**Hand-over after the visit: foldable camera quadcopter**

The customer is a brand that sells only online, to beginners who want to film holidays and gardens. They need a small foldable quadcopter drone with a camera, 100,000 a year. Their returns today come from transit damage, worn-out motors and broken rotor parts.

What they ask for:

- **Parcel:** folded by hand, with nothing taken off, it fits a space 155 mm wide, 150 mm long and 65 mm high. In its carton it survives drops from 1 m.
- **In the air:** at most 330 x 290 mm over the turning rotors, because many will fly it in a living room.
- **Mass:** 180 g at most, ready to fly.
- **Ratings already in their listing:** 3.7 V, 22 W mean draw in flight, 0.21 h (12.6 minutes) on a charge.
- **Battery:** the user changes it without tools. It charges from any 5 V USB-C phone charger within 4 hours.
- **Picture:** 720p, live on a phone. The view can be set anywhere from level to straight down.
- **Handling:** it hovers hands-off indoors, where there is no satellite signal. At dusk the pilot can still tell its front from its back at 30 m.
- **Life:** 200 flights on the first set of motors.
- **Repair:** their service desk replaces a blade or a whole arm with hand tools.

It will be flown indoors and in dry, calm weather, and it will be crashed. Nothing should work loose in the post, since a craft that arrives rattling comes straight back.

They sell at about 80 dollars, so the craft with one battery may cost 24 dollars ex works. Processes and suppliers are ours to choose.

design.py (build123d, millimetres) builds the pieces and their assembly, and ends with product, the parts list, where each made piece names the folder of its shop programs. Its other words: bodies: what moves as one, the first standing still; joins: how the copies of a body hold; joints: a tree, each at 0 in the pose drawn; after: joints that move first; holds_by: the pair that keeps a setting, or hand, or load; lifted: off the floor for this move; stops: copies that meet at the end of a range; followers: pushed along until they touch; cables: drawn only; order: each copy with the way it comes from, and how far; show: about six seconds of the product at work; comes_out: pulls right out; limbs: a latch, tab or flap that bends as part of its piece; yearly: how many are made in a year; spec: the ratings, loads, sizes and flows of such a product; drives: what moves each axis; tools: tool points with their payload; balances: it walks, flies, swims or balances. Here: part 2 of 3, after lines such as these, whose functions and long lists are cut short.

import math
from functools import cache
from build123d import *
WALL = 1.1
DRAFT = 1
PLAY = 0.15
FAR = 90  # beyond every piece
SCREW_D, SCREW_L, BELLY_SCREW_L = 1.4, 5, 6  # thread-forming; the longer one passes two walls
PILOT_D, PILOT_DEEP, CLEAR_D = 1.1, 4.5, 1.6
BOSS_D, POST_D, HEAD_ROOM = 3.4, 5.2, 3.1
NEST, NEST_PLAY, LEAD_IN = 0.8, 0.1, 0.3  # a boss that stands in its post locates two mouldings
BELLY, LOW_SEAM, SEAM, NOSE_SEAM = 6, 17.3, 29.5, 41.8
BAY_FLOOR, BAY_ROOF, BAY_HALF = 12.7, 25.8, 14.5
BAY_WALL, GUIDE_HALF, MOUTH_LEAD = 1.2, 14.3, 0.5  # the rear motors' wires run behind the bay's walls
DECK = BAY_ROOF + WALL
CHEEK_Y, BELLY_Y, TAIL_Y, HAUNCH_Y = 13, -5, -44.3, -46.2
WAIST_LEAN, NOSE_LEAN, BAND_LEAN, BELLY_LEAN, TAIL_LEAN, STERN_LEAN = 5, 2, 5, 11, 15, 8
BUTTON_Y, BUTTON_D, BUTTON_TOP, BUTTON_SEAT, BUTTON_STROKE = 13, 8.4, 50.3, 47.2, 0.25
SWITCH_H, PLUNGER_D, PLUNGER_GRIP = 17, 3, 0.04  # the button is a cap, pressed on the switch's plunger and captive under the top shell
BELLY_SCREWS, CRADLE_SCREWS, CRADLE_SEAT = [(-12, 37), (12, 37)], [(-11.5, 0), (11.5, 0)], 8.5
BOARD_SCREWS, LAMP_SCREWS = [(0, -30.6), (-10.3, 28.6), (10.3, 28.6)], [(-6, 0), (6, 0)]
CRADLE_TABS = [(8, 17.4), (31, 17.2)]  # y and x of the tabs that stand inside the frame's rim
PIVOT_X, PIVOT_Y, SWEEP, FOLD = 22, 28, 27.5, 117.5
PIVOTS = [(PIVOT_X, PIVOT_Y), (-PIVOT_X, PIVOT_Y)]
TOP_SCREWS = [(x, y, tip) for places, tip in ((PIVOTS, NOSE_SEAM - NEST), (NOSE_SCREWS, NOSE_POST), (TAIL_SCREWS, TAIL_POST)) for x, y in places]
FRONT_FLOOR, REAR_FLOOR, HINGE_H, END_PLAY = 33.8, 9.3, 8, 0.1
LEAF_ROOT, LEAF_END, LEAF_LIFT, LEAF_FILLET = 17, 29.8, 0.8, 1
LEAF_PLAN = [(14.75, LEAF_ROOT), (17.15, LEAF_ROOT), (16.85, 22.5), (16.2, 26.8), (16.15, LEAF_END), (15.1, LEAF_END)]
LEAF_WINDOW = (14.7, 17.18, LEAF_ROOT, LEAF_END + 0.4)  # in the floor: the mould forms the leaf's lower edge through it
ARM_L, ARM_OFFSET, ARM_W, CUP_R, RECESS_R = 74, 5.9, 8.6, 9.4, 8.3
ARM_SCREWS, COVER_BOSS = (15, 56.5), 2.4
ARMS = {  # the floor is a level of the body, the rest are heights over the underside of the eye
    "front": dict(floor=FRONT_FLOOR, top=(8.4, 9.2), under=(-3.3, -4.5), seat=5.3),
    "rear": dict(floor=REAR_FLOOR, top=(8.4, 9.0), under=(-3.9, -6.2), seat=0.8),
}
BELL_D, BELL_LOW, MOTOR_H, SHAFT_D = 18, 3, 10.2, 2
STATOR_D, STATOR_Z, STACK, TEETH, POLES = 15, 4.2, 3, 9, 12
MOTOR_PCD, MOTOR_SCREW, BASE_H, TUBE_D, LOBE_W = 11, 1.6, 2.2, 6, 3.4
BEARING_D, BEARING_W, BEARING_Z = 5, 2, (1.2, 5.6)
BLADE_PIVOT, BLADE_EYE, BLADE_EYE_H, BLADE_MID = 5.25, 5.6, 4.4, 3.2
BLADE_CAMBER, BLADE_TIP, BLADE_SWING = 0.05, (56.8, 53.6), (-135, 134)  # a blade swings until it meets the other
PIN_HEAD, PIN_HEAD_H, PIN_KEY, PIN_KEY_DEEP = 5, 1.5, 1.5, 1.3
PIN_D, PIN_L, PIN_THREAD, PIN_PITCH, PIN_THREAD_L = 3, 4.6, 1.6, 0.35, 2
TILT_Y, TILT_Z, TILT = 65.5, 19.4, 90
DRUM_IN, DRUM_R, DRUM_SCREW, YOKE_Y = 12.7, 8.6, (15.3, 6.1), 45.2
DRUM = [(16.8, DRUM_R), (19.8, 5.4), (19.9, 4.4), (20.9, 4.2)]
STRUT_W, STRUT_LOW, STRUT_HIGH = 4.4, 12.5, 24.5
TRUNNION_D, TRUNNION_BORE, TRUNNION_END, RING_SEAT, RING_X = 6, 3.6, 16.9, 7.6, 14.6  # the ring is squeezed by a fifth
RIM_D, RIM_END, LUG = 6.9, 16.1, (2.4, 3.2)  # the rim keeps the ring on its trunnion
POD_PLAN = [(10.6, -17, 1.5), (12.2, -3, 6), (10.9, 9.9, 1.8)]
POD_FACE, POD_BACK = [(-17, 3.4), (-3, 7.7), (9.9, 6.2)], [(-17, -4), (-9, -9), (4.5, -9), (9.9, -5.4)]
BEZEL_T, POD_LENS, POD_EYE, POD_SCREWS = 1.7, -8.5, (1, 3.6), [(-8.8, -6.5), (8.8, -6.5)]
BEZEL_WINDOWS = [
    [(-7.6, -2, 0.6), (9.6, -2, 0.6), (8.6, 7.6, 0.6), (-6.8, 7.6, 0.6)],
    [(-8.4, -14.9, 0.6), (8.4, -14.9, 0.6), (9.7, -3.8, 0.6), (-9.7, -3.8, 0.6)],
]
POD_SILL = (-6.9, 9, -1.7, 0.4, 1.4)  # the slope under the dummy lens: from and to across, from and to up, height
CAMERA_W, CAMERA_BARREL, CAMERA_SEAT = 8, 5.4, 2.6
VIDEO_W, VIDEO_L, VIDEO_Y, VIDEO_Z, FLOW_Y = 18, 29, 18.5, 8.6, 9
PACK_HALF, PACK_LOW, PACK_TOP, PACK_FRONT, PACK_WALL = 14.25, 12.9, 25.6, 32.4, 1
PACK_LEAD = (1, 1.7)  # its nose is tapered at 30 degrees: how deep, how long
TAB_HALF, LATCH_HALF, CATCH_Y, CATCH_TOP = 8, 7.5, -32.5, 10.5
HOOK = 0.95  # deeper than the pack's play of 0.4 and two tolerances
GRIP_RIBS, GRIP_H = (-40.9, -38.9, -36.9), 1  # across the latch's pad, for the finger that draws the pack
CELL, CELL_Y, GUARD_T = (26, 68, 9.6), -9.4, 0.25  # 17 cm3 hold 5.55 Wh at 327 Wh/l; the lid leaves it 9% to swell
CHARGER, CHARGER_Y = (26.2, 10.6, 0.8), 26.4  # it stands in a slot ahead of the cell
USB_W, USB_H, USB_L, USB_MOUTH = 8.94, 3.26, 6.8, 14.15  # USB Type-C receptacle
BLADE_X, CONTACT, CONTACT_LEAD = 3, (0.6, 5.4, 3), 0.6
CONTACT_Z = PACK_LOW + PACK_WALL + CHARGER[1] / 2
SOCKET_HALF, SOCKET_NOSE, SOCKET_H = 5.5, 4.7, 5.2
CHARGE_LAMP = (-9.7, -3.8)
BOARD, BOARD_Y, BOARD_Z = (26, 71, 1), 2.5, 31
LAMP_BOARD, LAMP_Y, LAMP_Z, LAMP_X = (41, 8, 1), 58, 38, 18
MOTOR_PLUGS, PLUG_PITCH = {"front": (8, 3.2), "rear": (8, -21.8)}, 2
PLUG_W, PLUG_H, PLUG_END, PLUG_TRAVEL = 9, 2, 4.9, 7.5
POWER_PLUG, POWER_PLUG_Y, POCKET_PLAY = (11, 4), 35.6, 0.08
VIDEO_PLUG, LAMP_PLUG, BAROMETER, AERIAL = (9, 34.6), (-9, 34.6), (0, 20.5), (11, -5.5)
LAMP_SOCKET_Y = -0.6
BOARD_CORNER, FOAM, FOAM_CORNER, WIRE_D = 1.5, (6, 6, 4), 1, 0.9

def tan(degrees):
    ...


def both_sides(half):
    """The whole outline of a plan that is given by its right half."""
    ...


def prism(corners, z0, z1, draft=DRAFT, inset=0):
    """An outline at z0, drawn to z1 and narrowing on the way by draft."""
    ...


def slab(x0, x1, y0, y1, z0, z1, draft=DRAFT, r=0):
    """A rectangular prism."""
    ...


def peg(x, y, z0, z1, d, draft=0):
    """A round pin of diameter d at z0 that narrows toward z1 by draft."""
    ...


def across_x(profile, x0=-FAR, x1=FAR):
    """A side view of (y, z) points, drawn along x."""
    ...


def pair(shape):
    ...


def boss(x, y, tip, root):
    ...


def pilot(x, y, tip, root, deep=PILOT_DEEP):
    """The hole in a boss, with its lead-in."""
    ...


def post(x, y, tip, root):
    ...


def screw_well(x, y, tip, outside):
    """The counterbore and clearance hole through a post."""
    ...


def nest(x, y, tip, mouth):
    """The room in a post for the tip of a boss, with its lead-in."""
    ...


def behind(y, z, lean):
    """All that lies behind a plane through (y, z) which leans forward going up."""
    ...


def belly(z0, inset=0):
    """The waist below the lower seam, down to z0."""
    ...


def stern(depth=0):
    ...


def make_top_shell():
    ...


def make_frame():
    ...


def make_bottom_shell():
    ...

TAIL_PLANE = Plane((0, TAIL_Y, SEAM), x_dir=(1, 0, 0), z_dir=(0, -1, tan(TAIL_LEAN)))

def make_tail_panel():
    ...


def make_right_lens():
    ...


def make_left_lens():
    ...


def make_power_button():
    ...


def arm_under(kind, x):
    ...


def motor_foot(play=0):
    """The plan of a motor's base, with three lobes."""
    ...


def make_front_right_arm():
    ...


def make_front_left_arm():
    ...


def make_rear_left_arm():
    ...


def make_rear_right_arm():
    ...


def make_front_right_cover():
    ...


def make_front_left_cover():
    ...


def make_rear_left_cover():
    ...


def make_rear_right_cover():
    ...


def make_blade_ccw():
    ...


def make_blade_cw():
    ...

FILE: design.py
def make_blade_screw():
    """A shoulder screw; its origin is the face that seats on the bell."""
    head, r = PIN_L + PIN_HEAD_H, PIN_HEAD / 2
    with BuildPart() as screw:
        with BuildSketch(Plane.XZ):
            Polygon((0, -PIN_THREAD_L), (PIN_THREAD / 2, -PIN_THREAD_L), (PIN_THREAD / 2, 0), (PIN_D / 2, 0), (PIN_D / 2, PIN_L), (r, PIN_L),
                    (r, head - 0.5), (r - 0.5, head), (0, head), align=None)
        revolve(axis=Axis.Z)
        with BuildSketch(Plane.XY.offset(head)):
            RegularPolygon(PIN_KEY / 2, 6, major_radius=False)
        extrude(amount=-PIN_KEY_DEEP, mode=Mode.SUBTRACT)
    return screw.part


# ---------------------------------------------------------------- camera unit

TILT_AXIS = Axis((0, TILT_Y, TILT_Z), (1, 0, 0))


def turned(profile):
    """A solid of (x, radius) points about the tilt axis."""
    return Solid.revolve(Face(Wire.make_polygon([(x, TILT_Y + r, TILT_Z) for x, r in profile])), 360, TILT_AXIS)


def drum(wall):
    """The right drum, or the room inside a wall of that thickness."""
    if not wall:
        return turned([(DRUM_IN, 0), (DRUM_IN + 0.15, DRUM_R - 0.4), (DRUM_IN + 0.55, DRUM_R), *DRUM, (DRUM[-1][0] + 0.1, 0)])
    return turned([(DRUM_IN + wall, 0), (DRUM_IN + wall + 0.15, DRUM_R - wall), (DRUM[0][0] - wall * 0.4, DRUM_R - wall), (DRUM[1][0] - wall, DRUM[1][1] - wall * 0.45), (DRUM[1][0] - wall + 0.15, 0)])


def strut(z, wall):
    """The channel that carries the right drum, from the split to z."""
    return slab(DRUM_IN + 0.2 + wall, DRUM_IN + 0.2 + STRUT_W - wall, (YOKE_Y + wall) if z > TILT_Z else 34, TILT_Y - 5, TILT_Z, z - math.copysign(wall, z - TILT_Z), 1.5)


def drum_bores():
    """Bearings of both trunnions, and the seat of the friction ring on the left."""
    bearing = turned([(DRUM_IN - 1, 0), (DRUM_IN - 1, TRUNNION_D / 2 + 0.1), (17, TRUNNION_D / 2 + 0.1), (17, 0)])
    seat = turned([(-RING_X + 0.7, 0), (-RING_X + 0.65, RING_SEAT / 2), (-RIM_END - 0.6, RING_SEAT / 2), (-RIM_END - 0.6, 0)])
    return [*pair(bearing), seat]


def drum_fittings(way):
    """What stands inside the drums' halves: screw bosses, the ring's collar and a tilt stop."""
    x, y, z = DRUM_SCREW[0], TILT_Y + DRUM_SCREW[1], TILT_Z + way * 9
    collar = slab(-DRUM_IN - 0.5, -RING_X - 0.7, TILT_Y - 4.9, TILT_Y + 4.9, TILT_Z, z, -DRAFT)
    if way > 0:
        return [*pair(post(x, y, TILT_Z, z)), collar, slab(13.5, 20, TILT_Y + LUG[1] / 2, TILT_Y + 3.9, TILT_Z + 3, z, -0.6)]
    return [*pair(boss(x, y, TILT_Z, z)), collar, slab(13.5, 20, TILT_Y - 5.2, TILT_Y - 3.6, TILT_Z - LUG[1] / 2, z, -0.6)]


def over_cradle():
    """All that lies over the cradle's stepped rim."""
    return across_x([(-FAR, LOW_SEAM), (YOKE_Y - 0.3, LOW_SEAM), (YOKE_Y, TILT_Z), (130, TILT_Z), (130, FAR), (-FAR, FAR)])


def cradle_body(wall):
    with BuildPart() as body:
        add(belly(BELLY + wall, wall))
        add(behind(BELLY_Y + PLAY + wall, BAY_FLOOR, -DRAFT), mode=Mode.SUBTRACT)
        add(pair(strut(STRUT_LOW, wall)) + pair(drum(wall)))
    return body.part


def cradle_gap():
    """The floor of the battery bay passes through the cradle's rear wall here."""
    return slab(-15.85, 15.85, BELLY_Y - 2, BELLY_Y + 3, BAY_FLOOR - WALL - PLAY, LOW_SEAM + 1, -DRAFT)


@cache
def make_camera_cradle():
    floor, x0 = BELLY + WALL, VIDEO_W / 2
    with BuildPart() as cradle:
        add(cradle_body(0))
        add(cradle_body(WALL) - drum_fittings(-1), mode=Mode.SUBTRACT)
        add([over_cradle(), *drum_bores()], mode=Mode.SUBTRACT)
        add(cradle_gap(), mode=Mode.SUBTRACT)
        add([post(x, y, BAY_FLOOR - WALL, BELLY + 0.5) for x, y in BELLY_SCREWS] + [peg(x, y, CRADLE_SEAT + NEST, BELLY + 0.5, POST_D + 0.4, -0.6) for x, y in CRADLE_SCREWS])
        add([nest(x, y, CRADLE_SEAT, CRADLE_SEAT + NEST) for x, y in CRADLE_SCREWS], mode=Mode.SUBTRACT)
        add(pair(peg(DRUM_SCREW[0], TILT_Y + DRUM_SCREW[1], TILT_Z, TILT_Z + NEST, BOSS_D)))  # they locate the yoke
        for y, x in CRADLE_TABS:
            add(pair(slab(x - 1.1, x + 0.5, y - 1.5, y + 1.5, LOW_SEAM, 10, -0.55) & belly(BELLY, WALL / 2)) + pair(slab(x - 1.1, x, y - 1.5, y + 1.5, LOW_SEAM, LOW_SEAM + 1.5, 8)))
        for y in (VIDEO_Y - 11, VIDEO_Y + 11):  # ledges for the video module
            add(pair(slab(x0 - 1.5, x0 + 1.3, y - 1.5, y + 1.5, floor - 0.5, VIDEO_Z) + slab(x0 + PLAY, x0 + 1.25, y - 1.4, y + 1.4, VIDEO_Z, VIDEO_Z + 1.5, 3)))
        add([screw_well(x, y, BAY_FLOOR - WALL, BELLY) for x, y in BELLY_SCREWS] + [screw_well(x, y, CRADLE_SEAT, BELLY) for x, y in CRADLE_SCREWS], mode=Mode.SUBTRACT)
        add(pair(pilot(DRUM_SCREW[0], TILT_Y + DRUM_SCREW[1], TILT_Z + NEST, 0)), mode=Mode.SUBTRACT)
        with BuildSketch(Plane.XY.offset(BELLY)):  # window of the downward camera and vents
            with Locations((0, FLOW_Y)):
                Circle(3)
            with Locations((0, VIDEO_Y + 6)), GridLocations(1, 3.2, 1, 5):
                SlotOverall(13, 1.4)
        extrude(amount=WALL, mode=Mode.SUBTRACT)
    return cradle.part


def yoke_body(wall):
    with BuildPart() as body:
        add(pair(strut(STRUT_HIGH, wall)) + pair(drum(wall)))
    return body.part


@cache
def make_camera_yoke():
    x, y = DRUM_SCREW[0], TILT_Y + DRUM_SCREW[1]
    with BuildPart() as yoke:
        add(yoke_body(0))
        add(yoke_body(WALL) - drum_fittings(1), mode=Mode.SUBTRACT)
        add(slab(-DRUM_IN - 0.7, DRUM_IN + 0.7, YOKE_Y, YOKE_Y + 1.5, TILT_Z, STRUT_HIGH, 1.5))  # bridge
        split(bisect_by=Plane.XY.offset(TILT_Z))
        add(drum_bores() + pair(screw_well(x, y, TILT_Z + NEST, TILT_Z + 10) + nest(x, y, TILT_Z + NEST, TILT_Z)), mode=Mode.SUBTRACT)
    return yoke.part


def pod_side(profile, depth, way):
    """All that lies within the pod's front (way 1) or back (way -1), moved in by depth."""
    (y0, z0), (y1, z1), (y2, z2), (y3, z3) = *profile[:2], *profile[-2:]
    line = [(y0 - 2, z0 - 2 * (z1 - z0) / (y1 - y0)), *profile[1:-1], (y3 + 2, z3 + 2 * (z3 - z2) / (y3 - y2))]
    return across_x([(y, z - way * depth * 1.1) for y, z in line] + [(y3 + 2, -way * 5), (y0 - 2, -way * 5)])


def pod_body(way, wall):
    return prism(both_sides(POD_PLAN), 0, way * 11, 1.5, wall) & pod_side(POD_FACE if way > 0 else POD_BACK, wall, way)


def along_x(d, x0, x1):
    return Solid.make_cylinder(d / 2, x1 - x0, Plane.YZ.offset(x0))


def pod_half(way):
    """A half of the pod, with half of each trunnion. X is the craft's left, Y up, Z forward."""
    with BuildPart() as half:
        add([pod_body(way, 0), along_x(TRUNNION_D, -TRUNNION_END, RIM_END), along_x(RIM_D, RING_X + 0.6, RIM_END)])
        add([pod_body(way, WALL), along_x(TRUNNION_BORE, -FAR, FAR)], mode=Mode.SUBTRACT)
        split(bisect_by=Plane.XY, keep=Keep.TOP if way > 0 else Keep.BOTTOM)
    return half.part


def camera_bore():
    return peg(0, POD_LENS, CAMERA_SEAT, 10, CAMERA_BARREL + 0.1, -0.6)


def make_pod_front():
    face = lambda y: POD_FACE[1][1] + (y - POD_FACE[1][0]) * (POD_FACE[2][1] - POD_FACE[1][1]) / (POD_FACE[2][0] - POD_FACE[1][0])
    with BuildPart() as inside:
        add([boss(x, y, 0, 9) for x, y in POD_SCREWS] + [peg(0, POD_LENS, CAMERA_SEAT, 9, CAMERA_BARREL + 2.3, -DRAFT)])
        add([slab(x, math.copysign(11, x), y - 1.2, y + 1.2, 0, 9, -0.6) for x, y in POD_SCREWS])  # webs from the bosses to the wall
        for y0, y1 in ((7.4, 8.6), (-15.7, -14.5)):  # tabs that locate the back
            add(slab(-3, 3, y0, y1, -1.2, 9, -0.6) + slab(-2.9, 2.9, y0 + (y0 > 0) * 0.5 - (y0 < 0) * 0.8, y1 + (y0 > 0) * 0.8 - (y0 < 0) * 0.5, 0, 9, 0))
        add(pod_side(POD_FACE, WALL / 2, 1), mode=Mode.INTERSECT)
    with BuildPart() as front:
        add([pod_half(1), inside.part])
        with Locations((*POD_EYE, face(POD_EYE[1]))):  # the dummy lens, with four pips in its ring
            add(peg(0, 0, -0.6, 0.9, 6, 5))
            add(peg(0, 0, 0.4, 3, 4.4, -5) - peg(0, 0, 0, 0.8, 2.4, 2), mode=Mode.SUBTRACT)
            with PolarLocations(1.7, 4):
                add(slab(-0.7, 0.7, -0.45, 0.45, 0.2, 0.7, 5))
        x0, x1, y0, y1, high = POD_SILL
        add(across_x([(y0, face(y0) - 0.4), (y1, face(y1) - 0.4), (y1, face(y1)), (y0 + 0.4, face(y0) + high), (y0 + 0.03, face(y0) + high)], x0, x1))
        add([camera_bore()] + [pilot(x, y, 0, 9) for x, y in POD_SCREWS], mode=Mode.SUBTRACT)
    return front.part


def make_pod_back():
    with BuildPart() as back:
        add(pod_half(-1))
        add([post(x, y, 0, -10) & pod_body(-1, WALL / 2) for x, y in POD_SCREWS])
        add(slab(-TRUNNION_END, LUG[0] - TRUNNION_END, -LUG[1] / 2, LUG[1] / 2, -2.2, -5.2, 0))  # lug between the tilt stops
        add([screw_well(x, y, 0, -10) for x, y in POD_SCREWS], mode=Mode.SUBTRACT)
    return back.part


def make_pod_bezel():
    with BuildPart() as bezel:
        add(prism(both_sides(POD_PLAN), 2, 11, 2, 0.45))
        add(pod_side(POD_FACE, -BEZEL_T / 1.1, 1), mode=Mode.INTERSECT)
        add([pod_side(POD_FACE, 0, 1)] + [prism(window, 2, 11, -2, 0.1) for window in BEZEL_WINDOWS], mode=Mode.SUBTRACT)
    return bezel.part


# ---------------------------------------------------------------- battery

LID_Z, LATCH_LOW = PACK_TOP - PACK_WALL, REAR_FLOOR - WALL
LATCH_ROOT = HAUNCH_Y + (PACK_TOP - LATCH_LOW) * tan(STERN_LEAN)
LATCH_TIP = CATCH_Y + 4
CHARGER_FACE = CHARGER_Y + CHARGER[2]
LID_LEAD = [(PACK_FRONT - 0.8, PACK_TOP), (PACK_FRONT + 0.8, PACK_TOP - 1), (PACK_FRONT + 0.8, PACK_TOP)]


def pack(z0, z1, inset=0):
    """The pack's outside between two heights; the sides and the underside of its nose lead it into the bay."""
    deep, long = PACK_LEAD
    top = both_sides([(PACK_HALF, -50, 0), (PACK_HALF, PACK_FRONT - long, 0), (PACK_HALF - deep, PACK_FRONT, 0)])
    low = PACK_LOW + inset * math.hypot(deep, long) / long
    chin = across_x([(PACK_FRONT - 3 * long, low - 2 * deep), (PACK_FRONT + long, low - 2 * deep), (PACK_FRONT + long, low + 2 * deep)])
    return prism(top, z1, z0, 0.6, inset + (PACK_TOP - z1) * tan(0.6)) - stern(inset) - chin


def latch_window():
    return slab(-LATCH_HALF - 0.6, LATCH_HALF + 0.6, -50, LATCH_TIP + 0.8, LATCH_LOW + WALL / 2, PACK_LOW + 2, -DRAFT) - stern(PACK_WALL)


def latch_profile(lift):
    """The upper edge of the latch's spring arm in side view, lowered by lift."""
    return [(y, z - lift) for y, z in ((LATCH_ROOT, LATCH_LOW + WALL), (CATCH_Y - 4.4, LATCH_LOW + WALL), (CATCH_Y - 1.6, CATCH_TOP + 0.4 + WALL), (LATCH_TIP, CATCH_TOP + 0.4 + WALL))]


def pack_ports():
    """Notches for the USB-C socket and the nose of the blade socket."""
    return [slab(12.5, 16, CHARGER_FACE - 0.1, CHARGER_FACE + USB_H + 0.1, CONTACT_Z - USB_W / 2 - 0.1, PACK_TOP, -0.55),
            slab(-SOCKET_NOSE - 0.1, SOCKET_NOSE + 0.1, PACK_FRONT - 2, PACK_FRONT + 1, CONTACT_Z - SOCKET_H / 2 - 0.1, PACK_TOP, -0.55)]


@cache
def make_battery_case():
    catch, floor, wall = CATCH_Y + WALL + 0.25, PACK_LOW + PACK_WALL / 2, PACK_HALF - PACK_WALL / 2
    under = [(LATCH_TIP, CATCH_TOP + 0.55), (catch + 0.5, CATCH_TOP - HOOK), (catch, CATCH_TOP - HOOK), (catch, CATCH_TOP + 0.4),
             (CATCH_Y - 1.1, CATCH_TOP + 0.4), (CATCH_Y - 3.9, LATCH_LOW), (LATCH_ROOT, LATCH_LOW)]
    with BuildPart() as case:
        add(pack(PACK_LOW, LID_Z))
        add([pack(PACK_LOW + PACK_WALL, PACK_TOP, PACK_WALL), latch_window(), *pack_ports()], mode=Mode.SUBTRACT)
        add(slab(-TAB_HALF, TAB_HALF, -50, -30, PACK_LOW, LATCH_LOW) & stern(PACK_WALL) - stern())  # finger tab
        add(across_x(latch_profile(0) + under, -LATCH_HALF, LATCH_HALF))
        add([slab(-LATCH_HALF + 0.5, LATCH_HALF - 0.5, y - 0.5, y + 0.5, LATCH_LOW, LATCH_LOW - GRIP_H, 3) for y in GRIP_RIBS])
        # the slot of the charging board, which takes the push of the contacts
        add([*pair(slab(12.2, wall, CHARGER_Y - 1.2, CHARGER_Y - 0.05, floor, LID_Z - 0.3, 0.55)), slab(-wall, -12.2, CHARGER_FACE + 0.1, CHARGER_FACE + 1.25, floor, LID_Z - 0.3, 0.55)])
        add(slab(-6.5, 6.5, CHARGER_Y - 1.1, CHARGER_Y - 0.1, floor, floor + 2, 0))
    return case.part


def make_battery_lid():
    with BuildPart() as lid:
        add(pack(LID_Z, PACK_TOP))
        add(across_x(LID_LEAD), mode=Mode.SUBTRACT)
        # tongues that close the two notches, and ribs that back the charging board and locate the lid
        add(slab(PACK_HALF - 1.2, PACK_HALF - 0.1, CHARGER_FACE, CHARGER_FACE + USB_H, LID_Z, CONTACT_Z + USB_W / 2 + 0.1, 0.6))
        add(slab(-SOCKET_NOSE, SOCKET_NOSE, PACK_FRONT - 1.2, PACK_FRONT - 0.05, LID_Z, CONTACT_Z + SOCKET_H / 2 + 0.1, 0.6))
        add([slab(-11, 11, y, y + 1, LID_Z, LID_Z - 0.6, 3) for y in (HAUNCH_Y + 1.35, CHARGER_Y - 1.1)])
        add(peg(CHARGE_LAMP[0], CHARGER_FACE + 1.5, LID_Z, PACK_TOP, 2.5), mode=Mode.SUBTRACT)  # window of the charge lamp
    return lid.part


# ---------------------------------------------------------------- motor, bought


def make_motor_bell():
    r = BELL_D / 2
    with BuildPart() as bell:
        with BuildSketch(Plane.XZ):
            Polygon((0, 0.3), (SHAFT_D / 2, 0.3), (SHAFT_D / 2, 7.6), (1.4, 7.6), (2, MOTOR_H - 1), (r - 0.4, MOTOR_H - 1), (r - 0.4, BELL_LOW), (r, BELL_LOW),
                    (r, MOTOR_H - 0.4), (r - 0.4, MOTOR_H), (1.1, MOTOR_H), (1, MOTOR_H - 0.2), (0, MOTOR_H - 0.2), align=None)
        revolve(axis=Axis.Z)
        with BuildSketch(Plane.XY.offset(MOTOR_H - 1)):  # four windows
            with PolarLocations(5.7, 4, 45):
                SlotOverall(5.4, 3.4, rotation=90)
            with PolarLocations(4.3, 4, 45):
                Circle(1.6)
        extrude(amount=1, mode=Mode.SUBTRACT)
        add([peg(x, 0, MOTOR_H - 0.5, MOTOR_H - 2.1, 3.2) for x in (-BLADE_PIVOT, BLADE_PIVOT)])
        add([peg(x, 0, MOTOR_H, MOTOR_H - 2.1, PIN_THREAD) + peg(x, 0, MOTOR_H, MOTOR_H - 0.2, PIN_THREAD + 0.4, 45) for x in (-BLADE_PIVOT, BLADE_PIVOT)], mode=Mode.SUBTRACT)
    return bell.part


def make_motor_magnets():
    with BuildPart() as magnets:
        with BuildSketch(Plane.XY.offset(STATOR_Z - 0.6)):
            Circle(BELL_D / 2 - 0.4)
            Circle(STATOR_D / 2 + 0.2, mode=Mode.SUBTRACT)
            with PolarLocations(STATOR_D / 2 + 0.4, POLES):
                Rectangle(1, 0.9, mode=Mode.SUBTRACT)
        extrude(amount=STACK + 1.2)
    return magnets.part


def make_motor_base():
    lobes = motor_foot()
    with BuildPart() as base:
        with BuildSketch():
            add(lobes)
            with PolarLocations(MOTOR_PCD / 2, 3):
                Circle(MOTOR_SCREW / 2, mode=Mode.SUBTRACT)
        extrude(amount=BASE_H)
        add(peg(0, 0, 0, BEARING_Z[1] + BEARING_W - 0.2, TUBE_D))
        add([peg(0, 0, 0, BEARING_Z[0] + BEARING_W, BEARING_D), peg(0, 0, 0, 9, BEARING_D - 0.8), peg(0, 0, BEARING_Z[1], 9, BEARING_D)], mode=Mode.SUBTRACT)
    return base.part


def make_motor_stator():
    with BuildPart() as stator:
        with BuildSketch(Plane.XY.offset(STATOR_Z)):
            Circle(STATOR_D / 2)
            Circle(STATOR_D / 2 - 0.6, mode=Mode.SUBTRACT)
            with PolarLocations(STATOR_D / 2, TEETH, 180 / TEETH):
                Rectangle(2, 1.1, mode=Mode.SUBTRACT)
            with PolarLocations(5.1, TEETH):
                Rectangle(4, 1.1)
            Circle(TUBE_D / 2 + 0.8)
            Circle(TUBE_D / 2, mode=Mode.SUBTRACT)
        extrude(amount=STACK)
    return stator.part


def make_motor_winding():
    with BuildPart() as coil:
        with BuildSketch(Plane.YZ.offset(4)):
            RectangleRounded(2.7, STACK + 1.4, 0.9)
            Rectangle(1.1, STACK, mode=Mode.SUBTRACT)
        extrude(amount=2.7)
    with BuildPart() as winding:
        with Locations((0, 0, STATOR_Z + STACK / 2)), PolarLocations(0, TEETH):
            add(coil.part)
        add(peg(0, 0, STATOR_Z - 0.9, STATOR_Z - 0.4, 12.4) - peg(0, 0, 0, 9, 9.6))  # the links between the coils
    return winding.part


def make_motor_bearing():
    """Ball bearing MR52, 2 x 5 x 2, as one solid."""
    bore, r = SHAFT_D / 2 + 0.01, BEARING_D / 2
    face = [(bore, 0), (1.4, 0), (1.4, 0.15), (2.1, 0.15), (2.1, 0), (r, 0)]
    with BuildPart() as bearing:
        with BuildSketch(Plane.XZ):
            Polygon(*face, *((x, BEARING_W - z) for x, z in reversed(face)), align=None)
        revolve(axis=Axis.Z)
    return bearing.part


def make_motor_collar():
    with BuildPart() as collar:
        with BuildSketch(Plane.XY.offset(BEARING_Z[0] - 0.65)):
            Circle(1.6)
            Circle(SHAFT_D / 2, mode=Mode.SUBTRACT)
        extrude(amount=0.6)
    return collar.part


# ---------------------------------------------------------------- boards, and what is soldered to them
# The sockets' pins and legs stand in the boards' holes and pads; their solids go without them


def bare_board(size, holes=(), y=0):
    with BuildPart() as board:
        with BuildSketch():
            with Locations((0, y)):
                RectangleRounded(*size[:2], BOARD_CORNER)
            for hole in holes:
                with Locations(hole):
                    Circle(CLEAR_D / 2, mode=Mode.SUBTRACT)
        extrude(amount=size[2])
    return board.part


def make_main_board():
    return bare_board(BOARD, BOARD_SCREWS, BOARD_Y)


def make_lamp_board():
    return bare_board(LAMP_BOARD, LAMP_SCREWS)


def make_charging_board():
    return bare_board(CHARGER)


def make_switch_body():
    with BuildPart() as body:
        add(slab(-3, 3, -3, 3, 0, 3.5, 0))
        add(peg(0, 0, 2.2, 4, 3.7), mode=Mode.SUBTRACT)
        for y in (-2.25, 2.25):
            add(pair(slab(2.9, 4.5, y - 0.35, y + 0.35, 0, 0.3, 0)))
    return body.part


def make_switch_plunger():
    with BuildPart() as plunger:
        with BuildSketch(Plane.XZ):
            Polygon((0, 2.7), (1.75, 2.7), (1.75, 4), (PLUNGER_D / 2, SWITCH_H - 3), (PLUNGER_D / 2, SWITCH_H - 0.2), (PLUNGER_D / 2 - 0.2, SWITCH_H), (0, SWITCH_H), align=None)
        revolve(axis=Axis.Z)
    return plunger.part


def make_motor_socket():
    """Pico-Lock 2.0, three poles, lying; its mouth looks along +x, and a groove keys the plug."""
    with BuildPart() as socket:
        add(slab(-3.4, 4.1, -5.05, 5.05, 0, PLUG_H, 0))
        add([slab(-2, 5, -4.1, 4.1, 0.25, PLUG_H - 0.25, 0), slab(0, 5, 4, 4.55, 0.9, PLUG_H - 0.25, 0)], mode=Mode.SUBTRACT)
    return socket.part


def make_motor_plug():
    with BuildPart() as plug:
        add([slab(-2, PLUG_END, -4.12, 4.12, 0.25, PLUG_H - 0.25, 0), slab(0.2, PLUG_END, 4, PLUG_W / 2, 1, PLUG_H - 0.3, 0), slab(4.2, PLUG_END, -PLUG_W / 2, PLUG_W / 2, 0.1, PLUG_H, 0)])
    return plug.part


def signal_socket(poles):
    """JST SH, lying; its mouth looks along +y."""
    half = poles / 2 + 1
    with BuildPart() as socket:
        add(slab(-half, half, -2.1, 2.1, 0, 2.9, 0))
        add(slab(0.5 - half, half - 0.5, -1, 3, 0.5, 2.4, 0), mode=Mode.SUBTRACT)
    return socket.part


def signal_plug(poles):
    half = poles / 2 + 1
    with BuildPart() as plug:
        add([slab(0.48 - half, half - 0.48, -1, 3.4, 0.5, 2.4, 0), slab(-half, half, 2.5, 3.4, 0.3, 2.8, 0)])
    return plug.part


def make_video_socket():
    return signal_socket(4)


def make_video_plug():
    return signal_plug(4)


def make_lamp_socket():
    return signal_socket(2)


def make_lamp_plug():
    return signal_plug(2)


def make_battery_plug():
    """It hangs under the main board, in the frame's pocket, and its two pointed blades look into the bay."""
    z, (x, y), (thick, long, high) = CONTACT_Z - BOARD_Z, (size / 2 for size in POWER_PLUG), CONTACT
    with BuildPart() as plug:
        add([slab(-x, x, -y, y, z - 2, 0, 0, 0.5), slab(-x, x, -y, y, z - 2, z - 2.6, 30, 0.5)])
        with BuildSketch(Plane.XY.offset(z - high / 2)), GridLocations(2 * BLADE_X, 1, 2, 1):
            Polygon((thick / 2, -y), (-thick / 2, -y), (-thick / 2, 0.8 - y - long), (-0.1, -y - long), (0.1, -y - long), (thick / 2, 0.8 - y - long), align=None)
        extrude(amount=high)
    return plug.part


def make_battery_socket():
    """It stands on the charging board; its shoulders bear behind the pack's wall, and two funnels lead the blades to their springs."""
    face, w, h = PACK_FRONT - 0.1 - CHARGER_FACE, CONTACT[0] / 2 + 0.1, CONTACT[2] / 2 + 0.2
    with BuildPart() as socket:
        add([slab(-SOCKET_HALF, SOCKET_HALF, -SOCKET_H / 2, SOCKET_H / 2, 0, face - PACK_WALL - 0.05, 0), slab(-SOCKET_NOSE, SOCKET_NOSE, -SOCKET_H / 2, SOCKET_H / 2, 0, face, 0)])
        with GridLocations(2 * BLADE_X, 1, 2, 1):
            add([slab(-w, w, -h, h, 0.5, face, 0), slab(-w, w, -h, h, face - CONTACT_LEAD / tan(30), face, -30)], mode=Mode.SUBTRACT)
    return socket.part


def make_usb_socket():
    """USB Type-C receptacle; its mouth lies on x = 0 and looks along +x."""
    with BuildPart() as socket:
        with BuildSketch(Plane.YZ), Locations((0, USB_H / 2)):
            SlotOverall(USB_W, USB_H)
        extrude(amount=-USB_L)
        with BuildSketch(Plane.YZ), Locations((0, USB_H / 2)):
            SlotOverall(8.34, 2.56)
            Rectangle(6.7, 0.7, mode=Mode.SUBTRACT)
        extrude(amount=-6.2, mode=Mode.SUBTRACT)
    return socket.part


def make_aerial():
    """A quarter wave for 2.4 GHz."""
    with BuildPart() as aerial:
        with BuildLine(Plane.YZ):
            FilletPolyline((0, 0), (0, 6), (-26, 6), radius=2.5)
        with BuildSketch():
            Circle(WIRE_D / 2)
        sweep()
    return aerial.part


def make_barometer_foam():
    with BuildPart() as foam:
        with BuildSketch():
            RectangleRounded(*FOAM[:2], FOAM_CORNER)
        extrude(amount=FOAM[2])
    return foam.part


def make_cell_guard():
    """A sheet under the cell, which shuts the window over the latch."""
    with BuildPart() as guard:
        with BuildSketch():
            RectangleRounded(*CELL[:2], FOAM_CORNER)
        extrude(amount=GUARD_T)
    return guard.part


def make_cell():
    with BuildPart() as cell:
        with BuildSketch(Plane.XZ), Locations((0, CELL[2] / 2)):
            RectangleRounded(CELL[0], CELL[2], 1.5)
        extrude(amount=CELL[1] / 2, both=True)
    return cell.part


def make_video_module():
    """Wi-Fi board with its shield above, and the downward camera below."""
    flow = FLOW_Y - VIDEO_Y
    with BuildPart() as module:
        add(slab(-VIDEO_W / 2, VIDEO_W / 2, -VIDEO_L / 2, VIDEO_L / 2, 0, 0.8, 0, 1))
        add([slab(-7, 7, -9, 6, 0.8, 2.6, 0, 0.5), slab(-7, -1.5, 10.5, VIDEO_L / 2, 0.8, 2.6, 0), slab(0.4, 6.4, 10.5, VIDEO_L / 2, 0.8, 2.6, 0)])
        add([slab(-4, 4, flow - 4, flow + 4, -1.2, 0, 0), peg(0, flow, -1.2, -2.4, 5), Solid.make_cylinder(0.4, 26, Plane.XZ.offset(-13).shift_origin((8, 13, 1.1)))])
        add(peg(0, flow, -2.5, -2.1, 2.6, 30), mode=Mode.SUBTRACT)
    return module.part


def make_front_camera():
    with BuildPart() as camera:
        add([slab(-CAMERA_W / 2, CAMERA_W / 2, -CAMERA_W / 2, CAMERA_W / 2, -3, 0, 0, 0.5), peg(0, 0, 0, 4.2, CAMERA_BARREL)])
        add(peg(0, 0, 4.2, 3.7, 3.6, 55), mode=Mode.SUBTRACT)
    return camera.part


# ---------------------------------------------------------------- standard parts


def pan_screw(d, length, head, high):
    with BuildPart() as screw:
        with BuildSketch(Plane.XZ):
            Polygon((0, -length), (d * 0.3, -length), (d / 2, 0.4 - length), (d / 2, 0), (head / 2, 0), (head / 2, high * 0.5), (head * 0.34, high), (0, high), align=None)
        revolve(axis=Axis.Z)
        with BuildSketch(Plane.XY.offset(high)):
            Rectangle(d * 1.1, d * 0.25)
            Rectangle(d * 0.25, d * 1.1)
        extrude(amount=-high * 0.6, mode=Mode.SUBTRACT)
    return screw.part


def make_tapping_screw():
    return pan_screw(SCREW_D, SCREW_L, 2.7, 1.16)


def make_belly_screw():
    return pan_screw(SCREW_D, BELLY_SCREW_L, 2.7, 1.16)


def make_motor_screw():
    return pan_screw(MOTOR_SCREW, 3, 3.2, 1.3)


def make_friction_ring():
    with BuildPart() as ring:
        Torus(TRUNNION_D / 2 + 0.5, 0.5)
    return ring.part


# ---------------------------------------------------------------- places

CORNERS = {"front right": ("front", 1, 1), "front left": ("front", -1, 1), "rear right": ("rear", 1, -1), "rear left": ("rear", -1, -1)}
ROTOR_POSE = {"front right": (139, 34, -34), "front left": (179, -40, 27), "rear right": (28, 6, -35), "rear left": (31, -45, 11)}
PARKED_SWING, PARKED_SPLAY = 80, {"front": 8, "rear": 27}
POD = Location(Plane((0, TILT_Y, TILT_Z), x_dir=(-1, 0, 0), z_dir=(0, 1, 0)))

def hand(corner):
    """1 for the two arms whose rotors turn anticlockwise."""
    return CORNERS[corner][1] * CORNERS[corner][2]


def arm_place(corner):
    kind, sx, sy = CORNERS[corner]
    return Pos(sx * PIVOT_X, sy * PIVOT_Y, ARMS[kind]["floor"] + END_PLAY) * Rot(0, 0, 90 - sx * 90 + hand(corner) * SWEEP)


def motor_place(corner):
    return arm_place(corner) * Pos(ARM_L, hand(corner) * ARM_OFFSET, ARMS[CORNERS[corner][0]]["seat"])


def bell_place(corner):
    return Pos(motor_place(corner).position) * Rot(0, 0, ROTOR_POSE[corner][0])


def pin_place(corner, k):
    return bell_place(corner) * Rot(0, 0, 180 * k) * Pos(BLADE_PIVOT, 0, MOTOR_H)


def blade_place(corner, k):
    return pin_place(corner, k) * Pos(0, 0, 0.1) * Rot(0, 0, ROTOR_POSE[corner][1 + k])


def from_below(x, y, tip):
    """The place of a screw that goes up through a post with its tip at that height."""
    return Pos(x, y, tip - WALL) * Rot(180, 0, 0)


def socket_place(corner):
    kind, sx, _ = CORNERS[corner]
    return Pos(sx * MOTOR_PLUGS[kind][0], MOTOR_PLUGS[kind][1], BOARD_TOP) * Rot(0, 0, 90 - 90 * sx)


BOARD_TOP, LAMP_TOP = BOARD_Z + BOARD[2], LAMP_Z + LAMP_BOARD[2]
CHARGER_PLACE = Location(Plane((0, CHARGER_Y, CONTACT_Z), x_dir=(1, 0, 0), z_dir=(0, 1, 0)))
LAMP_SOCKETS = [Pos(*LAMP_PLUG, BOARD_TOP), Pos(0, LAMP_Y + LAMP_SOCKET_Y, LAMP_TOP) * Rot(0, 0, 180)]
SCREWS = {  # the tapping screws, in the order of their copies
    "cover": [arm_place(c) * from_below(x, hand(c) * ARM_OFFSET, arm_under(CORNERS[c][0], x) + COVER_BOSS) for c in CORNERS for x in ARM_SCREWS],
    "pod": [POD * from_below(x, y, 0) for x, y in POD_SCREWS],
    "drum": [Pos(s * DRUM_SCREW[0], TILT_Y + DRUM_SCREW[1], TILT_Z + NEST + WALL) for s in (1, -1)],
    "rear pivot": [from_below(x, -y, LOW_SEAM - NEST) for x, y in PIVOTS],
    "board": [Pos(x, y, BOARD_TOP) for x, y in BOARD_SCREWS],
    "lamp": [Pos(x, y + LAMP_Y, LAMP_TOP) for x, y in LAMP_SCREWS],
    "top": [from_below(*place) for place in TOP_SCREWS],
    "cradle": [from_below(x, y, CRADLE_SEAT) for x, y in CRADLE_SCREWS],
}

if __name__ == "__main__":
    base, stator, winding, bearing = make_motor_base(), make_motor_stator(), make_motor_winding(), make_motor_bearing()
    bell, magnets, collar, motor_screw = make_motor_bell(), make_motor_magnets(), make_motor_collar(), make_motor_screw()
    pin, ccw, cw, screw, belly_screw = make_blade_screw(), make_blade_ccw(), make_blade_cw(), make_tapping_screw(), make_belly_screw()
    motor_socket, motor_plug, lamp_socket, lamp_plug = make_motor_socket(), make_motor_plug(), make_lamp_socket(), make_lamp_plug()
    assembly = Compound(children=[
        Pos() * make_frame(),  # Frame-1
        Pos() * make_top_shell(),  # Top shell-1
        Pos() * make_bottom_shell(),  # Bottom shell-1
        Location(TAIL_PLANE) * make_tail_panel(),  # Tail panel-1
        Pos() * make_right_lens(),  # Right lens-1
        Pos() * make_left_lens(),  # Left lens-1
        Pos(0, BUTTON_Y, BUTTON_SEAT) * make_power_button(),  # Power button-1
        arm_place("front right") * make_front_right_arm(),  # Front right arm-1
        arm_place("front left") * make_front_left_arm(),  # Front left arm-1
        arm_place("rear right") * make_rear_right_arm(),  # Rear right arm-1
        arm_place("rear left") * make_rear_left_arm(),  # Rear left arm-1
        arm_place("front right") * make_front_right_cover(),  # Front right cover-1
        arm_place("front left") * make_front_left_cover(),  # Front left cover-1
        arm_place("rear right") * make_rear_right_cover(),  # Rear right cover-1
        arm_place("rear left") * make_rear_left_cover(),  # Rear left cover-1
        *[motor_place(c) * base for c in CORNERS],  # Motor base
        *[motor_place(c) * stator for c in CORNERS],  # Motor stator
        *[motor_place(c) * winding for c in CORNERS],  # Motor winding
        *[motor_place(c) * Pos(0, 0, z) * bearing for c in CORNERS for z in BEARING_Z],  # Motor bearing
        *[bell_place(c) * bell for c in CORNERS],  # Motor bell
        *[bell_place(c) * magnets for c in CORNERS],  # Motor magnets
        *[bell_place(c) * collar for c in CORNERS],  # Motor collar
        *[motor_place(c) * Rot(0, 0, a) * from_below(MOTOR_PCD / 2, 0, 0) * motor_screw for c in CORNERS for a in (0, 120, 240)],  # Motor screw
        *[pin_place(c, k) * pin for c in CORNERS for k in (0, 1)],  # Blade screw
        *[blade_place(c, k) * ccw for c in CORNERS if hand(c) > 0 for k in (0, 1)],  # Blade CCW
        *[blade_place(c, k) * cw for c in CORNERS if hand(c) < 0 for k in (0, 1)],  # Blade CW
        Pos() * make_camera_cradle(),  # Camera cradle-1
        Pos() * make_camera_yoke(),  # Camera yoke-1
        POD * make_pod_front(),  # Pod front-1
        POD * make_pod_back(),  # Pod back-1
        POD * make_pod_bezel(),  # Pod bezel-1
        POD * Pos(0, POD_LENS, CAMERA_SEAT) * make_front_camera(),  # Front camera-1
        Pos(-RING_X, TILT_Y, TILT_Z) * Rot(0, 90, 0) * make_friction_ring(),  # Friction ring-1
        Pos(0, VIDEO_Y, VIDEO_Z) * make_video_module(),  # Video module-1
        Pos(0, 0, BOARD_Z) * make_main_board(),  # Main board-1
        Pos(0, BUTTON_Y, BOARD_TOP) * make_switch_body(),  # Switch body-1
        Pos(0, BUTTON_Y, BOARD_TOP) * make_switch_plunger(),  # Switch plunger-1
        Pos(0, POWER_PLUG_Y, BOARD_Z) * make_battery_plug(),  # Battery plug-1
        Pos(*AERIAL, BOARD_TOP) * make_aerial(),  # Aerial-1
        Pos(*BAROMETER, DECK) * make_barometer_foam(),  # Barometer foam-1
        *[socket_place(c) * motor_socket for c in CORNERS],  # Motor socket
        *[socket_place(c) * motor_plug for c in CORNERS],  # Motor plug
        Pos(*VIDEO_PLUG, BOARD_TOP) * make_video_socket(),  # Video socket-1
        Pos(*VIDEO_PLUG, BOARD_TOP) * make_video_plug(),  # Video plug-1
        Pos(0, LAMP_Y, LAMP_Z) * make_lamp_board(),  # Lamp board-1
        *[place * lamp_socket for place in LAMP_SOCKETS],  # Lamp socket
        *[place * lamp_plug for place in LAMP_SOCKETS],  # Lamp plug
        Pos() * make_battery_case(),  # Battery case-1
        Pos() * make_battery_lid(),  # Battery lid-1
        Pos(0, CELL_Y, PACK_LOW + PACK_WALL) * make_cell_guard(),  # Cell guard-1
        Pos(0, CELL_Y, PACK_LOW + PACK_WALL + GUARD_T) * make_cell(),  # Cell-1
        CHARGER_PLACE * make_charging_board(),  # Charging board-1
        CHARGER_PLACE * Pos(0, 0, CHARGER[2]) * make_battery_socket(),  # Battery socket-1
        CHARGER_PLACE * Pos(USB_MOUTH, 0, CHARGER[2]) * make_usb_socket(),  # USB socket-1
        *[from_below(x, y, BAY_FLOOR - WALL) * belly_screw for x, y in BELLY_SCREWS],  # Belly screw
        *[place * screw for places in SCREWS.values() for place in places],  # Tapping screw
    ])


# ---------------------------------------------------------------- the product


def xyz(point):
    return [round(v, 3) + 0.0 for v in point]


def one(*names):
    return [f"{name}-1" for name in names]


def copies(name, corner, each=1):
    """The copies of a piece that belong to one corner."""
    first = list(CORNERS).index(corner) * each
    return [f"{name}-{first + k + 1}" for k in range(each)]


def screws(use):
    first = sum(len(SCREWS[other]) for other in list(SCREWS)[:list(SCREWS).index(use)])
    return [f"Tapping screw-{first + k + 1}" for k in range(len(SCREWS[use]))]


def blade(corner, k):
    return f"Blade {'CCW' if hand(corner) > 0 else 'CW'}-{2 * (CORNERS[corner][0] == 'rear') + k + 1}"


def arm_of(corner, what="arm"):
    return f"{corner.capitalize()} {what}-1"


def seat_of(corner):
    return "Frame-1" if CORNERS[corner][0] == "front" else "Bottom shell-1"


def cover_screws(corner):
    return copies("Tapping screw", corner, 2)


def motor_fixed(corner):
    return [copy for name in ("base", "stator", "winding") for copy in copies(f"Motor {name}", corner)] + copies("Motor bearing", corner, 2)


def motor_turning(corner):
    return [copy for name in ("bell", "magnets", "collar") for copy in copies(f"Motor {name}", corner)]


def cable(d, finish, corners):
    """A cable along corners (body, point), with each corner rounded."""
    points = [Vector(point) for _, point in corners]
    ways = [(b - a).normalized() for a, b in zip(points, points[1:])]
    marks = [(corners[0][0], points[0], ways[0])]
    for (body, _), point, into, out in zip(corners[1:], points[1:], ways, ways[1:]):
        leg = 3.25 * d * tan(into.get_angle(out) / 2)
        marks += [(body, point - into * leg, into), (body, point + out * leg, out)]
    marks.append((corners[-1][0], points[-1], ways[-1]))
    kept = [mark for mark, after in zip(marks, marks[1:]) if (after[1] - mark[1]).dot(mark[2]) > 0.15] + marks[-1:]
    return {"d": d, "finish": finish, "through": [[body, xyz(point), xyz(way)] for body, point, way in kept]}


def phase_wire(corner, k):
    """One of a motor's three wires: down through the seat, along the arm, past the eye's hub, and to its plug on the main board.
    Folding the arm takes 12 mm of it from a loop of 15: a front one lies over the board, a rear one under the shoulder, behind the bay's wall."""
    kind, sx, sy = CORNERS[corner]
    seat, side, plug, step = ARMS[kind]["seat"], ARM_OFFSET + 2.5, MOTOR_PLUGS[kind], k * WIRE_D
    low, high, out = seat - 3.6 + step, 3 + step, 2.3 + step
    start = (ARM_L - 5.6, ARM_OFFSET - 0.9 + step)
    in_arm = [(*start, seat + STATOR_Z - 0.9), (*start, low), (60, side, low), (50, side, low), (26, side, high), (8.6, side - 0.1, high)]
    z, y, past = ARMS[kind]["floor"] + END_PLAY + out, plug[1] + (k - 1) * PLUG_PITCH, sy * (PIVOT_Y + 4.9)
    level, bend = BOARD_TOP + PLUG_H / 2, plug[0] + PLUG_END + 3
    if kind == "front":
        loop = [(3, past, z), (3, y, z + 4), (bend, y, z + 4)]
    else:
        x = BAY_HALF + BAY_WALL + 0.55
        loop = [(x + step, past - 0.5, z), (x + step, past - 0.5, 19.1), (x + step, -40.3, 19.1), (x + step, -40.3, 25.1), (x + step, y - 5, 25.1), (x + step / 3, y, 25.1)]
    inside = [(PIVOT_X - 0.6, past, z), *loop, (bend, y, level), (plug[0] + PLUG_END, y, level)]
    return cable(WIRE_D, ("red", "black", "white")[k] + " plastic",
                 [(f"{corner} arm", (arm_place(corner) * Pos(x, hand(corner) * y, z)).position) for x, y, z in in_arm] + [("body", (sx * x, y, z)) for x, y, z in inside])


def camera_way(aside):
    """A core of the front camera's lead: out through the left trunnion, down the strut, and back to the video module."""
    low = VIDEO_Z + 1.7
    way = [(0, TILT_Y, TILT_Z), (-17.8, TILT_Y, TILT_Z), (-17.2, TILT_Y - 4.4, 19), (-15.1, TILT_Y - 6.9, 18.6), (-15.1, TILT_Y - 13, 17), (-15.1, 40.6, 15.5), (-4, 40.4, 13.5), (-4, 35.8, low)]
    ends = (1.5 * aside, TILT_Y + aside, TILT_Z + POD_LENS + CAMERA_W / 2), (1.5 * aside - 4, VIDEO_Y + VIDEO_L / 2, low + aside)
    return [("pod", ends[0]), *(("body" if k else "pod", Vector(point) + (aside, aside, aside)) for k, point in enumerate(way)), ("body", ends[1])]


def detent(corner):
    """The moulded leaf whose tooth clicks into the notches of an arm's eye."""
    kind, sx, sy = CORNERS[corner]
    floor, (x0, x1, y0, y1) = ARMS[kind]["floor"], LEAF_WINDOW
    xs, ys = sorted((sx * x0, sx * (x1 + 0.2))), sorted((sy * (y0 + 0.3), sy * y1))
    return {"name": f"{corner} detent", "of": seat_of(corner), "box": [[xs[0], ys[0], floor + LEAF_LIFT / 2], [xs[1], ys[1], floor + HINGE_H - 0.2]],
            "at": xyz((sx * (LEAF_PLAN[0][0] + LEAF_PLAN[1][0]) / 2, sy * LEAF_ROOT, floor + HINGE_H / 2)), "axis": [0, 0, hand(corner)], "range": [0, 4]}


def spread(corner):
    """Both blades flung out straight."""
    return {f"{corner} blade {k + 1}": -ROTOR_POSE[corner][1 + k] for k in (0, 1)}


def swing(corner, k):
    """The range of a blade on its screw."""
    return sorted(hand(corner) * angle - ROTOR_POSE[corner][1 + k] for angle in BLADE_SWING)


def parked(corner, turns=0):
    """A rotor turned, and its blades swung together, so that they lie back along the arm and clear the body."""
    kind, sx, _ = CORNERS[corner]
    across = 90 - sx * 90 + hand(corner) * (SWEEP + 90 - PARKED_SPLAY[kind])
    turn = (hand(corner) * (across - ROTOR_POSE[corner][0])) % 360
    blades = {f"{corner} blade {k + 1}": way * hand(corner) * PARKED_SWING - ROTOR_POSE[corner][1 + k] for k, way in enumerate((1, -1))}
    return {f"{corner} rotor": turn + 360 * turns, **blades}


def first_folded(corner):
    """A front leg passes the rear arm only when that is folded."""
    behind_it = corner.replace("front", "rear")
    return parked(corner) if corner == behind_it else {**parked(behind_it), f"{behind_it} fold": FOLD, **parked(corner)}


def moulded(name, material="ABS", finish="#16181c plastic"):
    return {name: {"folder": name.lower().replace(" ", "_"), "material": material, "finish": finish}}


def bought(name, what, material, finish, grams, **more):
    return {name: {"bought": what, "material": material, "finish": finish, "grams": grams, **more}}


def tapped(d, pitch, places, z0, z1):
    return [{"male": False, "d": d, "pitch": pitch, "from": [*place, z0], "to": [*place, z1]} for place in places]


def put(names, way=(0, 0, 1), travel=30):
    return {"put": names, "from": list(way), "travel": travel}


MOTOR = "brushless outrunner motor 1503, 3500 KV, 3.7 V, 5 A, shaft 2"
SWITCH = f"tactile switch 6 x 6 x {SWITCH_H}, surface mount, 1.6 N"
MOTOR_HOLES = [xyz(Vector(MOTOR_PCD / 2, 0).rotate(Axis.Z, a))[:2] for a in (0, 120, 240)]
DOWN, AHEAD, ASTERN = (0, 0, -1), (0, 1, 0), (0, -1, 0)
POD_COPIES = one("Pod front", "Pod back", "Pod bezel", "Front camera", "Friction ring") + screws("pod")
PACK_COPIES = one("Battery case", "Battery lid", "Cell guard", "Cell", "Charging board", "Battery socket", "USB socket")
ON_MAIN_BOARD = one("Switch body", "Aerial", "Video socket", "Lamp socket") + [f"Motor socket-{k}" for k in (1, 2, 3, 4)]
LATCH_LIFT, PACK_TRAVEL = 6, 75
VIDEO_WAY = [(VIDEO_PLUG[0], VIDEO_PLUG[1] + 3.4, BOARD_TOP + 1.5), (VIDEO_PLUG[0], 41, BOARD_TOP + 1.5), (VIDEO_PLUG[0], 41, 24.5), (3.4, 40.6, 15),
             (3.4, 40.6, VIDEO_Z + 1.7), (3.4, VIDEO_Y + VIDEO_L / 2, VIDEO_Z + 1.7)]

product = {
    "name": "Speed 4 Pro folding camera quadcopter",
    "yearly": 100000,
    "balances": True,
    "pieces": {
        **{name: piece for title in ("Frame", "Top shell", "Bottom shell", "Power button", "Camera cradle", "Camera yoke", "Pod front", "Pod back", "Battery case", "Battery lid",
                                     *(f"{c.capitalize()} {what}" for what in ("arm", "cover") for c in CORNERS)) for name, piece in moulded(title).items()},
        **moulded("Tail panel", "PC", "#0b0d16 plastic"),
        **moulded("Right lens", "PC", "#232a55 plastic"),
        **moulded("Left lens", "PC", "#232a55 plastic"),
        **moulded("Pod bezel", "ABS", "silver paint"),
        **moulded("Blade CCW", "PA6-GF30", "#23272f plastic"),
        **moulded("Blade CW", "PA6-GF30", "#23272f plastic"),
        "Blade screw": {"folder": "blade_screw", "material": "bolt steel 23MnB4", "finish": "blackened steel",
                        "threads": [{"male": True, "d": PIN_THREAD, "pitch": PIN_PITCH, "from": [0, 0, 0], "to": [0, 0, -PIN_THREAD_L]}]},
        **{name: {"folder": name.lower().replace(" ", "_"), "material": "FR4", "finish": "green plastic"} for name in ("Main board", "Lamp board", "Charging board")},
        "Cell guard": {"folder": "cell_guard", "material": "PC", "finish": "black plastic"},
        "Barometer foam": {"folder": "barometer_foam", "material": "foam", "finish": "black foam"},
        **bought("Motor base", MOTOR, "aluminium", "aluminium", 0.55, threads=tapped(MOTOR_SCREW, 0.35, MOTOR_HOLES, 0, BASE_H)),
        **bought("Motor stator", MOTOR, "silicon steel", "dark green paint", 1.5),
        **bought("Motor winding", MOTOR, "copper", "copper", 1.4),
        **bought("Motor bearing", MOTOR, "bearing steel", "steel", 0.18),
        **bought("Motor bell", MOTOR, "plated steel", "chrome", 2.4, threads=tapped(PIN_THREAD, PIN_PITCH, [(-BLADE_PIVOT, 0), (BLADE_PIVOT, 0)], MOTOR_H, MOTOR_H - 2.1)),
        **bought("Motor magnets", MOTOR, "NdFeB", "nickel", 1.2),
        **bought("Motor collar", MOTOR, "brass", "brass", 0.03),
        **bought("Switch body", SWITCH, "pa6", "black plastic", 0.25),
        **bought("Switch plunger", SWITCH, "pom", "grey plastic", 0.15),
        **bought("Motor socket", "Pico-Lock 2.0 socket, 3 poles, lying, 6.5 A contacts", "pa6", "black plastic", 0.2),
        **bought("Motor plug", "Pico-Lock 2.0 keyed plug, 3 poles, 6.5 A contacts", "pa6", "black plastic", 0.15),
        **bought("Video socket", "SH 1.0 socket, 4 poles, 1 A", "pa6", "white plastic", 0.08),
        **bought("Video plug", "SH 1.0 keyed plug, 4 poles, 1 A", "pa6", "white plastic", 0.05),
        **bought("Lamp socket", "SH 1.0 socket, 2 poles, 1 A", "pa6", "white plastic", 0.05),
        **bought("Lamp plug", "SH 1.0 keyed plug, 2 poles, 1 A", "pa6", "white plastic", 0.03),
        **bought("Battery plug", "battery blade connector, board plug, 2 poles, 20 A", "pa6 and brass", "black plastic", 1.2),
        **bought("Battery socket", "battery blade connector, board socket, 2 poles, 20 A", "pa6 and bronze", "black plastic", 0.7),
        **bought("USB socket", "USB Type-C receptacle, 6 pins, 5 V 3 A", "stainless steel", "steel", 0.5),
        **bought("Aerial", "wire antenna 2.4 GHz, 31 mm", "copper", "white plastic", 0.06),
        **bought("Cell", "lithium polymer pouch cell 962668, 3.7 V, 1500 mAh, 25C, with protection board and 10k thermistor", "lithium polymer", "aluminium", 33),
        **bought("Video module", "Wi-Fi video module with downward 720p optical-flow camera, 3.7 V 0.9 W", "FR4", "green plastic", 3),
        **bought("Front camera", "camera module 720p, 8 x 8, 3.3 V 0.2 W", "plastic and glass", "black plastic", 0.6),
        "Friction ring": {"bought": "ORING 6x1"},
        "Motor screw": {"bought": "ISO7045 M1.6x3"},
        "Belly screw": {"bought": f"TAPPING {SCREW_D}x{BELLY_SCREW_L}"},
        "Tapping screw": {"bought": f"TAPPING {SCREW_D}x{SCREW_L}"},
    },
    "bodies": {
        "body": one("Frame", "Top shell", "Bottom shell"),
        **{f"{c} arm": [arm_of(c), arm_of(c, "cover"), *cover_screws(c), *motor_fixed(c), *copies("Motor screw", c, 3)] for c in CORNERS},
        **{f"{c} rotor": motor_turning(c) + copies("Blade screw", c, 2) for c in CORNERS},
        **{f"{c} blade {k + 1}": [blade(c, k)] for c in CORNERS for k in (0, 1)},
        "pod": POD_COPIES,
        "battery": PACK_COPIES,
        "button": one("Switch plunger", "Power button"),
    },
    "joins": [
        *([f"{name}-1", "Top shell-1", "glue"] for name in ("Right lens", "Left lens", "Tail panel")),
        ["Pod bezel-1", "Pod front-1", "glue"], ["Front camera-1", "Pod front-1", "glue"], ["Video module-1", "Camera cradle-1", "glue"],
        ["Barometer foam-1", "Frame-1", "glue"], ["Cell guard-1", "Battery case-1", "glue"], ["Cell-1", "Cell guard-1", "glue"], ["Power button-1", "Switch plunger-1", "press"],
        ["Battery lid-1", "Battery case-1", "weld"],  # ultrasonic; the lid is drawn as welded, without the ridge that melts
        # thread locker on the screws that the rotors shake
        *([screw, copies(f"Motor {part}", c)[0], "glue"] for c in CORNERS for part, name, each in (("bell", "Blade screw", 2), ("base", "Motor screw", 3)) for screw in copies(name, c, each)),
        *([copy, "Main board-1", "solder"] for copy in ON_MAIN_BOARD + one("Battery plug")),
        ["Lamp socket-2", "Lamp board-1", "solder"], ["Battery socket-1", "Charging board-1", "solder"], ["USB socket-1", "Charging board-1", "solder"],
        *([f"{name} plug-{k + 1}", f"{name} socket-{k + 1}", "press"] for name, count in (("Motor", 4), ("Lamp", 2), ("Video", 1)) for k in range(count)),
    ],
    "joints": [
        *({"name": f"{c} fold", "type": "hinge", "on": "body", "moves": f"{c} arm", "at": xyz(arm_place(c).position), "axis": [0, 0, -hand(c)], "range": [0, FOLD],
           "after": first_folded(c), "lifted": True, "holds_by": [seat_of(c), arm_of(c)]} for c in CORNERS),
        *({"name": f"{c} rotor", "type": "hinge", "on": f"{c} arm", "moves": f"{c} rotor", "at": xyz(motor_place(c).position), "axis": [0, 0, hand(c)]} for c in CORNERS),
        # a blade is free on its screw, and 35 N of spin holds it out
        *({"name": f"{c} blade {k + 1}", "type": "hinge", "on": f"{c} rotor", "moves": f"{c} blade {k + 1}", "at": xyz(blade_place(c, k).position), "axis": [0, 0, 1],
           "range": swing(c, k), "after": {f"{c} blade {2 - k}": -ROTOR_POSE[c][2 - k]}, "holds_by": "load"} for c in CORNERS for k in (0, 1)),
        {"name": "tilt", "type": "hinge", "on": "body", "moves": "pod", "at": [0, TILT_Y, TILT_Z], "axis": [-1, 0, 0], "range": [0, TILT], "holds_by": one("Friction ring", "Camera yoke")},
        {"name": "battery", "type": "slide", "on": "body", "moves": "battery", "at": [0, 0, CONTACT_Z], "axis": ASTERN, "range": [0, PACK_TRAVEL], "comes_out": True,
         "after": {"latch": LATCH_LIFT}, "holds_by": one("Battery case", "Bottom shell")},
        {"name": "button", "type": "slide", "on": "body", "moves": "button", "at": [0, BUTTON_Y, BUTTON_SEAT], "axis": DOWN, "range": [0, BUTTON_STROKE],
         "holds_by": one("Switch plunger", "Switch body")},
    ],
    "limbs": [
        *(detent(c) for c in CORNERS),
        {"name": "latch", "of": "Battery case-1", "box": [[-LATCH_HALF - 0.2, LATCH_ROOT + 1.8, LATCH_LOW - GRIP_H - 0.5], [LATCH_HALF + 0.2, LATCH_TIP + 0.3, PACK_LOW - 0.5]],
         "at": [0, LATCH_ROOT + 1, LATCH_LOW + WALL / 2], "axis": [1, 0, 0], "range": [0, LATCH_LIFT]},
    ],
    "followers": [{"joint": f"{c} detent", "between": [f"{c} detent", arm_of(c)], "toward": -1} for c in CORNERS],
    "stops": [
        *({"joint": f"{c} fold", "at": at, "between": [arm_of(c), seat_of(c)]} for c in CORNERS for at in (0, FOLD)),
        *({"joint": f"{c} blade {k + 1}", "at": at, "between": [blade(c, k), blade(c, 1 - k)]} for c in CORNERS for k in (0, 1) for at in swing(c, k)),
        {"joint": "tilt", "at": 0, "between": one("Pod back", "Camera cradle")},
        {"joint": "tilt", "at": TILT, "between": one("Pod back", "Camera yoke")},
        {"joint": "battery", "at": 0, "between": one("Battery case", "Bottom shell")},
    ],
    # 3500 KV gives 2.7 mN m an ampere: 5 mN m at 2 A, 11 at the limit of 4.2 A. A rotor hovers its 0.39 N at 6,500 rpm and 4.3 mN m;
    # at full throttle it gives 0.82 N at 9,400 rpm and 9 mN m, and reaches 10,000 rpm on a full cell. It starts on a ramp, so that the blades spread first.
    "drives": [{"joint": f"{c} rotor", "by": copies("Motor stator", c) + copies("Motor bell", c), "rated": 0.005, "peak": 0.011, "speed": 60000, "brake": False} for c in CORNERS],
    "tools": [{"on": "Front camera-1", "at": xyz((POD * Pos(0, POD_LENS, CAMERA_SEAT + 4.2)).position), "payload_kg": 0}],
